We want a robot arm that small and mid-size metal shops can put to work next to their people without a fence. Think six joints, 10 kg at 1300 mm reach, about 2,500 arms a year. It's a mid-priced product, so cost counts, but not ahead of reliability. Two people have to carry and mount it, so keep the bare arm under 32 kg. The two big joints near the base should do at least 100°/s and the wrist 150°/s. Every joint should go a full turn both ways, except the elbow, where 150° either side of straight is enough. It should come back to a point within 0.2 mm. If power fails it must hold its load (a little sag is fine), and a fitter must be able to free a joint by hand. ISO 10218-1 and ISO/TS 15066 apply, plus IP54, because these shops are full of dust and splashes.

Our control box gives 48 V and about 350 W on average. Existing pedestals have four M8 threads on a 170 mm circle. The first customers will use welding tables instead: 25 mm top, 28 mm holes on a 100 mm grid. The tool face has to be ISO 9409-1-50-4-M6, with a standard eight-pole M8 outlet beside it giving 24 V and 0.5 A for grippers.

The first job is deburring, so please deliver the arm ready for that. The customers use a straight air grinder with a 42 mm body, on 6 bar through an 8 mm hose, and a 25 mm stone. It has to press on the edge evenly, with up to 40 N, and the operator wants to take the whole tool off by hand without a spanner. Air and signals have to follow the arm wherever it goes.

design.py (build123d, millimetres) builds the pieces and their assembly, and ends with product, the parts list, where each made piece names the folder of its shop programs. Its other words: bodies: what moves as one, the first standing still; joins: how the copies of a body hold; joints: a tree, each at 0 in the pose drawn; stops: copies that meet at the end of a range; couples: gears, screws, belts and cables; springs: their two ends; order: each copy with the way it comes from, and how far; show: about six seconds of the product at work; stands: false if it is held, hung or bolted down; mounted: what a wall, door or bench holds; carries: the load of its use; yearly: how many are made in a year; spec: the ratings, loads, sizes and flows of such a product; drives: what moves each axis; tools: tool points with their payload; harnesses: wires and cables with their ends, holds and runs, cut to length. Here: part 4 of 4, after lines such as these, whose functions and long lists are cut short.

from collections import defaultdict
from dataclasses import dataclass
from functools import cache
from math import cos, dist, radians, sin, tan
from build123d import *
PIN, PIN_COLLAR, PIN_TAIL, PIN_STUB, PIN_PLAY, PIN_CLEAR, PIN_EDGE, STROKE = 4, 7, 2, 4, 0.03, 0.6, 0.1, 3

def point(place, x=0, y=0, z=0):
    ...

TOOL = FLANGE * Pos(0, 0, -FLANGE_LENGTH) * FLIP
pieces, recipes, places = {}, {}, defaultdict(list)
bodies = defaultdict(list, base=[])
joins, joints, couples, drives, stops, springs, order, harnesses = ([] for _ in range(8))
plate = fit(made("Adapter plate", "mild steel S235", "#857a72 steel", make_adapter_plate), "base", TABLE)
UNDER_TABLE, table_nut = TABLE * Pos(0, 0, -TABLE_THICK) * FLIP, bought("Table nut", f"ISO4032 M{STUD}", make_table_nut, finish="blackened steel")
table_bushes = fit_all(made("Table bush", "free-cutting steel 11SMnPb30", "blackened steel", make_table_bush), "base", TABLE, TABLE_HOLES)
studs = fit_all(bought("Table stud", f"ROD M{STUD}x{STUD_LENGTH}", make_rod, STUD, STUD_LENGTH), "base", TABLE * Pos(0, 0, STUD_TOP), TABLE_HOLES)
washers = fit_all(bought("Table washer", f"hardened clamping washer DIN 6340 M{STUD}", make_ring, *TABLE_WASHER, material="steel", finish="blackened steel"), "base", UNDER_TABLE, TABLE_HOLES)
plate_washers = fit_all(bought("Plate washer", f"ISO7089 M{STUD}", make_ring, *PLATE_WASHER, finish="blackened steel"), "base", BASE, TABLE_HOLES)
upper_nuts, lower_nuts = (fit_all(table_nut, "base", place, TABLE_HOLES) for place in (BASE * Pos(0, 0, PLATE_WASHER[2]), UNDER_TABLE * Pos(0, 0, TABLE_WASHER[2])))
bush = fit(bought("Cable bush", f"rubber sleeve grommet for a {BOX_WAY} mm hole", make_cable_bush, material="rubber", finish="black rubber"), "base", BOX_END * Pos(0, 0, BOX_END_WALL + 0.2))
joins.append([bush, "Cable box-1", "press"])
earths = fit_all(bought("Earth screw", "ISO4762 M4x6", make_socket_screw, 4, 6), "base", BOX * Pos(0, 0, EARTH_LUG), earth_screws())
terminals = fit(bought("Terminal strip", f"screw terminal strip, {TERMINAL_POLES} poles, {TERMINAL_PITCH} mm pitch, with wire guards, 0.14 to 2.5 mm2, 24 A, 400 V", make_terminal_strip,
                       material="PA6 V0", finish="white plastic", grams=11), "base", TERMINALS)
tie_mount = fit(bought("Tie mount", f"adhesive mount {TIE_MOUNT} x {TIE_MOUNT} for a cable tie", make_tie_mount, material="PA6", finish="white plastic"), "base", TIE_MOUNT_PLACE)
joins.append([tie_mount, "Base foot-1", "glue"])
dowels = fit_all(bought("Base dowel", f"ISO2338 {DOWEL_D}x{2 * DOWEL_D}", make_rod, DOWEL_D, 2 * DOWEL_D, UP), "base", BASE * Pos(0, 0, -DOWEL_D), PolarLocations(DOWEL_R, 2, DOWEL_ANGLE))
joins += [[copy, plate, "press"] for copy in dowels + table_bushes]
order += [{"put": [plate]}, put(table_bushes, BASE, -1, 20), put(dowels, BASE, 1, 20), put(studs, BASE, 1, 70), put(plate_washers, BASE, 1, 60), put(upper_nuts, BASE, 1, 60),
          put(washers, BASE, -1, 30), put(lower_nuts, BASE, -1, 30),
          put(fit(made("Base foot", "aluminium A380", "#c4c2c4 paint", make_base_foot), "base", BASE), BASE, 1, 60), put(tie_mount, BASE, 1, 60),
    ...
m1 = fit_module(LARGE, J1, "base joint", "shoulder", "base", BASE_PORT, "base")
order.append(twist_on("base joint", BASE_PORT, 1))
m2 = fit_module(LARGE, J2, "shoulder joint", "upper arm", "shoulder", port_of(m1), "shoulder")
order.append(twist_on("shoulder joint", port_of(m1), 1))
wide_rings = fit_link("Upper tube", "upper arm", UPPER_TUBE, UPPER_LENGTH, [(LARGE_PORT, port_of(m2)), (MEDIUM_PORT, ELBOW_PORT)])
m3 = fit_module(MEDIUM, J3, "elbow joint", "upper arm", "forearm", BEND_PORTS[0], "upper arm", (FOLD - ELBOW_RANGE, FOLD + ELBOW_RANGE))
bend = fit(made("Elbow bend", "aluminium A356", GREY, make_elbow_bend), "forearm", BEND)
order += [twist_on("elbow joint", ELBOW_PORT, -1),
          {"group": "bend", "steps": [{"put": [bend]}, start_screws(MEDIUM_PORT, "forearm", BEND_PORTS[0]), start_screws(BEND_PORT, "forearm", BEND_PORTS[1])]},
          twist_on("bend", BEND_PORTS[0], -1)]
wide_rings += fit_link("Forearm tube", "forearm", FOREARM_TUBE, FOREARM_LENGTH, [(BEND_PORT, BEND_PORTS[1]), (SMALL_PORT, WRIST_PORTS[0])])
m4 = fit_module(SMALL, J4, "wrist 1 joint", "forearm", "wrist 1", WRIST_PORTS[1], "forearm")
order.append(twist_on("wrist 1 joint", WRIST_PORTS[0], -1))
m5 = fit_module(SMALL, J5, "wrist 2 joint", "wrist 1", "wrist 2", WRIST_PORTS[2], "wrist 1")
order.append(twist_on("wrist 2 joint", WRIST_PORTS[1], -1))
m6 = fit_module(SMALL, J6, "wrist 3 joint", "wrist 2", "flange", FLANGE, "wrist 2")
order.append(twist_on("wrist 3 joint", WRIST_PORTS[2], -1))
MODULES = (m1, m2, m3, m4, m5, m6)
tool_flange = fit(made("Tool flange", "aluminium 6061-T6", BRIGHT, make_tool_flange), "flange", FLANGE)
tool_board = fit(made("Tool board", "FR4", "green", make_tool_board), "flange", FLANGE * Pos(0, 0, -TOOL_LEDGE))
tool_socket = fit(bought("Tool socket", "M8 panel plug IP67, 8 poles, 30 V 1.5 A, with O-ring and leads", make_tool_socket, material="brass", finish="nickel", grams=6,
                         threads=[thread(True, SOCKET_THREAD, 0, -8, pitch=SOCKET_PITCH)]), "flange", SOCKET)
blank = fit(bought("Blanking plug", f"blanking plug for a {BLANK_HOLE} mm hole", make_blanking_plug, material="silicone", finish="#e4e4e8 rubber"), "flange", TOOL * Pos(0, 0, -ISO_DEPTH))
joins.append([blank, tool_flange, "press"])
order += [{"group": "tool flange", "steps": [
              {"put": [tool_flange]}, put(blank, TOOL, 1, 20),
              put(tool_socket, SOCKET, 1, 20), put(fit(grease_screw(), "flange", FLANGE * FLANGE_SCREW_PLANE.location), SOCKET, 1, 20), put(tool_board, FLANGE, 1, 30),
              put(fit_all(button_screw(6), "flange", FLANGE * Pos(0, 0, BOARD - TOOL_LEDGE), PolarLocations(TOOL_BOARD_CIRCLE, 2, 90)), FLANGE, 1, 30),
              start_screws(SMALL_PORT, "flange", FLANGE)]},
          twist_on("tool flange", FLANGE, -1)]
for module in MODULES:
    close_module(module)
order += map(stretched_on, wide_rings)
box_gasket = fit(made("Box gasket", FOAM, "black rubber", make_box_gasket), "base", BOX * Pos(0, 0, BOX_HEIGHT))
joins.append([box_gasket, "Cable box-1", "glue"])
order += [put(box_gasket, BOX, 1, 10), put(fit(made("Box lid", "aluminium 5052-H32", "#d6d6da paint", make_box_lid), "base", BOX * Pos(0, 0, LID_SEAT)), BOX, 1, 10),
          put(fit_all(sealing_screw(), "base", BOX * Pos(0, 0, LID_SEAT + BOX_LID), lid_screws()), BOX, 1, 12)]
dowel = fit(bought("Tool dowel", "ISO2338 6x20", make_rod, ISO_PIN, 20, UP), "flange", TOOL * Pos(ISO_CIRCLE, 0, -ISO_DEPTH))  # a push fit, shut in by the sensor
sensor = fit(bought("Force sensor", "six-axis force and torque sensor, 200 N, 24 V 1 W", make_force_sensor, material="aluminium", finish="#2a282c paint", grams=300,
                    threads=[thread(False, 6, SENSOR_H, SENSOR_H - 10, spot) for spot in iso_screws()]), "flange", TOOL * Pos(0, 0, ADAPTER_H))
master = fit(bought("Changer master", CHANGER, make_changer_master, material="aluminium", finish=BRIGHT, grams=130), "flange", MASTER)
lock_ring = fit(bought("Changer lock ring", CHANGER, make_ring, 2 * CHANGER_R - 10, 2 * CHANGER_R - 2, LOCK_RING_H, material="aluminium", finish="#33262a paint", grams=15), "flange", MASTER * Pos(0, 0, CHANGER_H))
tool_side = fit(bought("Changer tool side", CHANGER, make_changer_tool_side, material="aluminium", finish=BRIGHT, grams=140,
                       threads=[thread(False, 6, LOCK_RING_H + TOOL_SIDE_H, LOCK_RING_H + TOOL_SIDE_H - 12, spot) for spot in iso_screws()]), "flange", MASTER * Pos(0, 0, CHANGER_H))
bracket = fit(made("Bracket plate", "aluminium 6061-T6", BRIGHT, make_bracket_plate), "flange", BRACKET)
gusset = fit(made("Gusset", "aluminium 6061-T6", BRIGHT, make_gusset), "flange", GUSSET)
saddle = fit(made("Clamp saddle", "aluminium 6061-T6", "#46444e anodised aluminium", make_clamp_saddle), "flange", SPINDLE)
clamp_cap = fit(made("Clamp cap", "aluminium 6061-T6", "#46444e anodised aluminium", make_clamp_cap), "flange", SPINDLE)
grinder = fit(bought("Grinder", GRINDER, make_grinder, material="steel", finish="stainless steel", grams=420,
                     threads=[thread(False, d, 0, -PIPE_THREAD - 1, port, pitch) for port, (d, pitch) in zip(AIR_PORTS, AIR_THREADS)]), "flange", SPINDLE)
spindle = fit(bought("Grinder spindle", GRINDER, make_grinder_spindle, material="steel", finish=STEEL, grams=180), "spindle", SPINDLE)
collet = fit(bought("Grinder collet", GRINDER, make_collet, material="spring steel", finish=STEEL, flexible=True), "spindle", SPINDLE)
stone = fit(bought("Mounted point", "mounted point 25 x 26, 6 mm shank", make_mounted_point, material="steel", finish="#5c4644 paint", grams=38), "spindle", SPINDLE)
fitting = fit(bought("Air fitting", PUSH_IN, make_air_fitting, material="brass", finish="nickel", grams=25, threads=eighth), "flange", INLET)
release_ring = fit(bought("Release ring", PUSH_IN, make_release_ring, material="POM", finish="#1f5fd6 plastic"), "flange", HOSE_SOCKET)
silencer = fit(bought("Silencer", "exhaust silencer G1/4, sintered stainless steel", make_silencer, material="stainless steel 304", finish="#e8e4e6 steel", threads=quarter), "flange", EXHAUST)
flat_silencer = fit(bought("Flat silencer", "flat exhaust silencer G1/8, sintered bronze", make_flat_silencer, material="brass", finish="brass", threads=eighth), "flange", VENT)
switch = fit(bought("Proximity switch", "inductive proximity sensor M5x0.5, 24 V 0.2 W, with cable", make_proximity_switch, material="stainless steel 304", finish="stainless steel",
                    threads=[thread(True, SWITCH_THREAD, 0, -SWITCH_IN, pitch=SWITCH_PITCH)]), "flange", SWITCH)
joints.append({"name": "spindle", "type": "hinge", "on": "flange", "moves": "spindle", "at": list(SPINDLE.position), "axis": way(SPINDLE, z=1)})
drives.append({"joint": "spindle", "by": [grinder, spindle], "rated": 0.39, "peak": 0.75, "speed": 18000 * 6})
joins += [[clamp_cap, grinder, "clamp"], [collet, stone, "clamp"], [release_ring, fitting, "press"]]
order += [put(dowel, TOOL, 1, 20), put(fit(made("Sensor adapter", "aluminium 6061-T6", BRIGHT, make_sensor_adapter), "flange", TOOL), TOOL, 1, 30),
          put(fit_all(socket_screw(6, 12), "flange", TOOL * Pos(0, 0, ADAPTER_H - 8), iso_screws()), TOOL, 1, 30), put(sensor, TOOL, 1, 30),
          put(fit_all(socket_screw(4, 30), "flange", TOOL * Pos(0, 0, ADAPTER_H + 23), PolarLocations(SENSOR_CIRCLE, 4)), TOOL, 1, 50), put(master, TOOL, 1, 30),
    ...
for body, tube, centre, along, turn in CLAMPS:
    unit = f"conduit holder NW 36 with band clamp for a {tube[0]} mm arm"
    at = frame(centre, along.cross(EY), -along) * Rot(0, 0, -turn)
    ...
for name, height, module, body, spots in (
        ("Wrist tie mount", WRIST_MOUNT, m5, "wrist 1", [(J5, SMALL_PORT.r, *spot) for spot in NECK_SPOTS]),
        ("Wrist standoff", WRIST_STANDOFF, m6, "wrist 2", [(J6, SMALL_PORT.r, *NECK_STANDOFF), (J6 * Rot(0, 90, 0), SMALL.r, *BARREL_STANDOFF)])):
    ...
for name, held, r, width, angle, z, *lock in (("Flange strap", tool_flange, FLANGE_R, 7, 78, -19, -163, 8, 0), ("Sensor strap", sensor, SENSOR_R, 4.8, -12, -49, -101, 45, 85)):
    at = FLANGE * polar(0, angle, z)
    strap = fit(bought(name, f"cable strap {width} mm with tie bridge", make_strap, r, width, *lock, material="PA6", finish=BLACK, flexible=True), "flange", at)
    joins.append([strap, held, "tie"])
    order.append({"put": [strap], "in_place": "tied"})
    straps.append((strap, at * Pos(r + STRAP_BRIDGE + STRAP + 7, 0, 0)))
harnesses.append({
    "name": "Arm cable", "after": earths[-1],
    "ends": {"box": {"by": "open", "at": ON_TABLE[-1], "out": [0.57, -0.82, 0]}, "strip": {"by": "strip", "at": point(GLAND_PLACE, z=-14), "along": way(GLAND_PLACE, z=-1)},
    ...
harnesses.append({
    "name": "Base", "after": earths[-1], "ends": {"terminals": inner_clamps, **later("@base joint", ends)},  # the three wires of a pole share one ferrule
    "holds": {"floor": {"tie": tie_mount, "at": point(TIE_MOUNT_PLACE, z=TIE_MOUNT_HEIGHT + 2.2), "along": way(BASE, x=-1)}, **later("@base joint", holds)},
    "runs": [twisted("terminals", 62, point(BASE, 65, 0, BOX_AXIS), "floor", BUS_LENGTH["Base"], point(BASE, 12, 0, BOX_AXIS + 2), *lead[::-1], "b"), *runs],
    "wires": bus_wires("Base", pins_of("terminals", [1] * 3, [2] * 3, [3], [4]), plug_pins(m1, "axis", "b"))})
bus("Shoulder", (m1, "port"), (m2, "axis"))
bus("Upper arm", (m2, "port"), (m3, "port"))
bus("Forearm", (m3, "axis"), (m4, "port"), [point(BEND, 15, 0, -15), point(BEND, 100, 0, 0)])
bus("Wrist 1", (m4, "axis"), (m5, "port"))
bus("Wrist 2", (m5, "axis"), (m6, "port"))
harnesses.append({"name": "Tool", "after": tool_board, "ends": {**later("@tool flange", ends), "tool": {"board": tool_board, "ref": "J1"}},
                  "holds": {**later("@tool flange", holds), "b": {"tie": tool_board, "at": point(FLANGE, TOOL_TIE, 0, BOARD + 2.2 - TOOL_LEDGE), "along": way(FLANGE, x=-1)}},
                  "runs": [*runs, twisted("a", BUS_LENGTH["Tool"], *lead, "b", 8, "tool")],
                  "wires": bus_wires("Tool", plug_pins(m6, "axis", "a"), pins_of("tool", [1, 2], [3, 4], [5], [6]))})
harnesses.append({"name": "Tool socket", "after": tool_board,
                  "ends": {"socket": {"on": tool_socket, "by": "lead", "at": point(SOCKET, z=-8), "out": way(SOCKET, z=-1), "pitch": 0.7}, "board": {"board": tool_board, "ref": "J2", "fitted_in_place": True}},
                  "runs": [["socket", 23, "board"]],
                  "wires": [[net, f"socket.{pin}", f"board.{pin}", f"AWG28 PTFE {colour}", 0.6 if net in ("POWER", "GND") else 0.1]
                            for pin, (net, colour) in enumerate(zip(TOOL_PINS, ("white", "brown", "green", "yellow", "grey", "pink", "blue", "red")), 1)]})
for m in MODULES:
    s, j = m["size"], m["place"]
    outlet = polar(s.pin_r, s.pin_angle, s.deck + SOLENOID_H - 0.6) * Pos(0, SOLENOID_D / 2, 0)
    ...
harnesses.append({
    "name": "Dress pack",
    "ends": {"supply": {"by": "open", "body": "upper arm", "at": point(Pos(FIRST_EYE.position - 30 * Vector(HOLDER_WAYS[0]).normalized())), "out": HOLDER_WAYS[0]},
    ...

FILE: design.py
SHOW = [(0, -4, -2, -6, 0, 0, 720, 0.7), (12, -10, 5, -5, 8, 30, 2160, 1), (-10, -10, 5, -5, -8, -30, 3600, 1.2),
        (-50, -5, 50, 15, 40, -55, 4320, 1.2), (-75, -35, 30, -5, 0, 55, 5760, 2), (-40, -75, 130, 55, 0, 0, 6480, 1.5), (0, 0, 0, 0, 0, 0, 7200, 2)]


def copies_of(name):
    make, sizes = recipes[name]
    shape = make(*sizes)
    return [place * shape for place in places[name]]


if __name__ == "__main__":
    assembly = Compound(children=[
        *copies_of("Adapter plate"),  # Adapter plate
        *copies_of("Table nut"),  # Table nut
        *copies_of("Table bush"),  # Table bush
        *copies_of("Table stud"),  # Table stud
        *copies_of("Table washer"),  # Table washer
        *copies_of("Plate washer"),  # Plate washer
        *copies_of("Cable bush"),  # Cable bush
        *copies_of("Earth screw"),  # Earth screw
        *copies_of("Terminal strip"),  # Terminal strip
        *copies_of("Screw M2x12"),  # Screw M2x12
        *copies_of("Tie mount"),  # Tie mount
        *copies_of("Base dowel"),  # Base dowel
        *copies_of("Base foot"),  # Base foot
        *copies_of("Screw M8x16"),  # Screw M8x16
        *copies_of("Cable box"),  # Cable box
        *copies_of("Screw M4x12"),  # Screw M4x12
        *copies_of("Cable gland"),  # Cable gland
        *copies_of("Hexagon screw M6x16"),  # Hexagon screw M6x16
        *copies_of("Large housing"),  # Large housing
        *copies_of("Large stator"),  # Large stator
        *copies_of("Large motor shaft"),  # Large motor shaft
        *copies_of("Large rotor"),  # Large rotor
        *copies_of("Large slip springs"),  # Large slip springs
        *copies_of("Large brake wheel"),  # Large brake wheel
        *copies_of("Circlip 43"),  # Circlip 43
        *copies_of("Bearing 6808 inner ring"),  # Bearing 6808 inner ring
        *copies_of("Bearing 6808 outer ring"),  # Bearing 6808 outer ring
        *copies_of("Large preload spring"),  # Large preload spring
        *copies_of("Large end shield"),  # Large end shield
        *copies_of("Screw M3x10"),  # Screw M3x10
        *copies_of("Large circular spline"),  # Large circular spline
        *copies_of("Large main bearing inner ring"),  # Large main bearing inner ring
        *copies_of("Large main bearing outer ring"),  # Large main bearing outer ring
        *copies_of("Large flexspline"),  # Large flexspline
        *copies_of("Large wave generator"),  # Large wave generator
        *copies_of("Screw M5x40"),  # Screw M5x40
        *copies_of("Screw M4x10"),  # Screw M4x10
        *copies_of("Large output seal"),  # Large output seal
        *copies_of("Large output flange"),  # Large output flange
        *copies_of("Large cable tube"),  # Large cable tube
        *copies_of("Screw M5x30"),  # Screw M5x30
        *copies_of("Bearing 6804 inner ring"),  # Bearing 6804 inner ring
        *copies_of("Bearing 6804 outer ring"),  # Bearing 6804 outer ring
        *copies_of("Brake guide bush"),  # Brake guide bush
        *copies_of("Large brake pin"),  # Large brake pin
        *copies_of("Brake spring"),  # Brake spring
        *copies_of("Brake solenoid"),  # Brake solenoid
        *copies_of("Solenoid plunger"),  # Solenoid plunger
        *copies_of("Screw M2x5"),  # Screw M2x5
        *copies_of("Large code disc"),  # Large code disc
        *copies_of("Large encoder ring"),  # Large encoder ring
        *copies_of("Large read head"),  # Large read head
        *copies_of("Large thermal pad"),  # Large thermal pad
        *copies_of("Large drive board"),  # Large drive board
        *copies_of("Standoff M3x12"),  # Standoff M3x12
        *copies_of("Large encoder hub"),  # Large encoder hub
        *copies_of("Set screw M3x4"),  # Set screw M3x4
        *copies_of("Large cover plate"),  # Large cover plate
        *copies_of("Standoff M3x20"),  # Standoff M3x20
        *copies_of("Tie post"),  # Tie post
        *copies_of("Grease screw"),  # Grease screw
        *copies_of("Upper tube"),  # Upper tube
        *copies_of("Shoulder tube flange"),  # Shoulder tube flange
        *copies_of("Elbow tube flange"),  # Elbow tube flange
        *copies_of("Lap pin"),  # Lap pin
        *copies_of("Shoulder wide ring"),  # Shoulder wide ring
        *copies_of("Elbow wide ring"),  # Elbow wide ring
        *copies_of("Medium housing"),  # Medium housing
        *copies_of("Medium stator"),  # Medium stator
        *copies_of("Medium motor shaft"),  # Medium motor shaft
        *copies_of("Medium rotor"),  # Medium rotor
        *copies_of("Medium slip springs"),  # Medium slip springs
        *copies_of("Medium brake wheel"),  # Medium brake wheel
        *copies_of("Circlip 33"),  # Circlip 33
        *copies_of("Bearing 6806 inner ring"),  # Bearing 6806 inner ring
        *copies_of("Bearing 6806 outer ring"),  # Bearing 6806 outer ring
        *copies_of("Medium preload spring"),  # Medium preload spring
        *copies_of("Medium end shield"),  # Medium end shield
        *copies_of("Medium circular spline"),  # Medium circular spline
        *copies_of("Medium main bearing inner ring"),  # Medium main bearing inner ring
        *copies_of("Medium main bearing outer ring"),  # Medium main bearing outer ring
        *copies_of("Medium flexspline"),  # Medium flexspline
        *copies_of("Medium wave generator"),  # Medium wave generator
        *copies_of("Screw M4x30"),  # Screw M4x30
        *copies_of("Screw M3x8"),  # Screw M3x8
        *copies_of("Medium output seal"),  # Medium output seal
        *copies_of("Medium output flange"),  # Medium output flange
        *copies_of("Medium cable tube"),  # Medium cable tube
        *copies_of("Screw M4x25"),  # Screw M4x25
        *copies_of("Bearing 6802 inner ring"),  # Bearing 6802 inner ring
        *copies_of("Bearing 6802 outer ring"),  # Bearing 6802 outer ring
        *copies_of("Medium brake pin"),  # Medium brake pin
        *copies_of("Medium code disc"),  # Medium code disc
        *copies_of("Small encoder ring"),  # Small encoder ring
        *copies_of("Small read head"),  # Small read head
        *copies_of("Medium thermal pad"),  # Medium thermal pad
        *copies_of("Medium drive board"),  # Medium drive board
        *copies_of("Small encoder hub"),  # Small encoder hub
        *copies_of("Medium cover plate"),  # Medium cover plate
        *copies_of("Standoff M3x8"),  # Standoff M3x8
        *copies_of("Hexagon screw M4x12"),  # Hexagon screw M4x12
        *copies_of("Elbow bend"),  # Elbow bend
        *copies_of("Forearm tube"),  # Forearm tube
        *copies_of("Forearm tube flange"),  # Forearm tube flange
        *copies_of("Wrist tube flange"),  # Wrist tube flange
        *copies_of("Forearm wide ring"),  # Forearm wide ring
        *copies_of("Wrist wide ring"),  # Wrist wide ring
        *copies_of("Small housing"),  # Small housing
        *copies_of("Small stator"),  # Small stator
        *copies_of("Small motor shaft"),  # Small motor shaft
        *copies_of("Small rotor"),  # Small rotor
        *copies_of("Small slip springs"),  # Small slip springs
        *copies_of("Small brake wheel"),  # Small brake wheel
        *copies_of("Circlip 28"),  # Circlip 28
        *copies_of("Bearing 6805 inner ring"),  # Bearing 6805 inner ring
        *copies_of("Bearing 6805 outer ring"),  # Bearing 6805 outer ring
        *copies_of("Small preload spring"),  # Small preload spring
        *copies_of("Small end shield"),  # Small end shield
        *copies_of("Small circular spline"),  # Small circular spline
        *copies_of("Small main bearing inner ring"),  # Small main bearing inner ring
        *copies_of("Small main bearing outer ring"),  # Small main bearing outer ring
        *copies_of("Small flexspline"),  # Small flexspline
        *copies_of("Small wave generator"),  # Small wave generator
        *copies_of("Screw M3x25"),  # Screw M3x25
        *copies_of("Screw M2x6"),  # Screw M2x6
        *copies_of("Small output seal"),  # Small output seal
        *copies_of("Small output flange"),  # Small output flange
        *copies_of("Small cable tube"),  # Small cable tube
        *copies_of("Screw M3x20"),  # Screw M3x20
        *copies_of("Bearing 6702 inner ring"),  # Bearing 6702 inner ring
        *copies_of("Bearing 6702 outer ring"),  # Bearing 6702 outer ring
        *copies_of("Small brake pin"),  # Small brake pin
        *copies_of("Small code disc"),  # Small code disc
        *copies_of("Small thermal pad"),  # Small thermal pad
        *copies_of("Small drive board"),  # Small drive board
        *copies_of("Small cover plate"),  # Small cover plate
        *copies_of("Hexagon screw M3x10"),  # Hexagon screw M3x10
        *copies_of("Tool flange"),  # Tool flange
        *copies_of("Tool board"),  # Tool board
        *copies_of("Tool socket"),  # Tool socket
        *copies_of("Blanking plug"),  # Blanking plug
        *copies_of("Button screw M3x6"),  # Button screw M3x6
        *copies_of("Large cap gasket"),  # Large cap gasket
        *copies_of("Large cap"),  # Large cap
        *copies_of("Sealing screw M3x8"),  # Sealing screw M3x8
        *copies_of("Large slide ring"),  # Large slide ring
        *copies_of("Large flat ring"),  # Large flat ring
        *copies_of("Medium cap gasket"),  # Medium cap gasket
        *copies_of("Medium cap"),  # Medium cap
        *copies_of("Medium slide ring"),  # Medium slide ring
        *copies_of("Medium flat ring"),  # Medium flat ring
        *copies_of("Small cap gasket"),  # Small cap gasket
        *copies_of("Small cap"),  # Small cap
        *copies_of("Small slide ring"),  # Small slide ring
        *copies_of("Small flat ring"),  # Small flat ring
        *copies_of("Box gasket"),  # Box gasket
        *copies_of("Box lid"),  # Box lid
        *copies_of("Tool dowel"),  # Tool dowel
        *copies_of("Force sensor"),  # Force sensor
        *copies_of("Changer master"),  # Changer master
        *copies_of("Changer lock ring"),  # Changer lock ring
        *copies_of("Changer tool side"),  # Changer tool side
        *copies_of("Bracket plate"),  # Bracket plate
        *copies_of("Gusset"),  # Gusset
        *copies_of("Clamp saddle"),  # Clamp saddle
        *copies_of("Clamp cap"),  # Clamp cap
        *copies_of("Grinder"),  # Grinder
        *copies_of("Grinder spindle"),  # Grinder spindle
        *copies_of("Grinder collet"),  # Grinder collet
        *copies_of("Mounted point"),  # Mounted point
        *copies_of("Air fitting"),  # Air fitting
        *copies_of("Release ring"),  # Release ring
        *copies_of("Silencer"),  # Silencer
        *copies_of("Flat silencer"),  # Flat silencer
        *copies_of("Proximity switch"),  # Proximity switch
        *copies_of("Sensor adapter"),  # Sensor adapter
        *copies_of("Screw M6x12"),  # Screw M6x12
        *copies_of("Screw M6x16"),  # Screw M6x16
        *copies_of("Screw M5x16"),  # Screw M5x16
        *copies_of("Screw M4x16"),  # Screw M4x16
        *copies_of("Screw M6x20"),  # Screw M6x20
        *copies_of("Band clamp 110"),  # Band clamp 110
        *copies_of("Conduit holder 110"),  # Conduit holder 110
        *copies_of("Screw M6x35"),  # Screw M6x35
        *copies_of("Band clamp 85"),  # Band clamp 85
        *copies_of("Conduit holder 85"),  # Conduit holder 85
        *copies_of("Wrist tie mount"),  # Wrist tie mount
        *copies_of("Wrist standoff"),  # Wrist standoff
        *copies_of("Flange strap"),  # Flange strap
        *copies_of("Sensor strap"),  # Sensor strap
    ])

product = {
    "name": "Six-axis collaborative robot arm, 10 kg, 1300 mm, with deburring tool",
    "yearly": 2500,
    "pieces": pieces, "bodies": dict(bodies), "joins": joins, "joints": joints, "couples": couples, "drives": drives, "stops": stops, "springs": springs,
    "harnesses": harnesses, "order": order,
    "tools": [{"on": tool_flange, "at": point(TOOL), "payload_kg": 10}],
    "carries": [{"on": [tool_flange], "newtons": 98}],
    "stands": False, "mounted": [plate, *studs, *washers],
    "show": [{"move": dict(zip([*(m["name"] for m in MODULES), "spindle"], pose)), "seconds": seconds} for *pose, seconds in SHOW]
            + [{"move": {f"{m['name']} brake": STROKE for m in MODULES}, "seconds": 0.2}],
    # The arm weighs 28.9 kg; plate, cable box, dress pack and tool are estimated at 8 kg.
    "spec": {"grams": 36900, "volts": 48, "watts": 350, "ip": 54, "mates": [[tool_flange, "PCD 50"], ["Base foot-1", "PCD 170"]]},
}
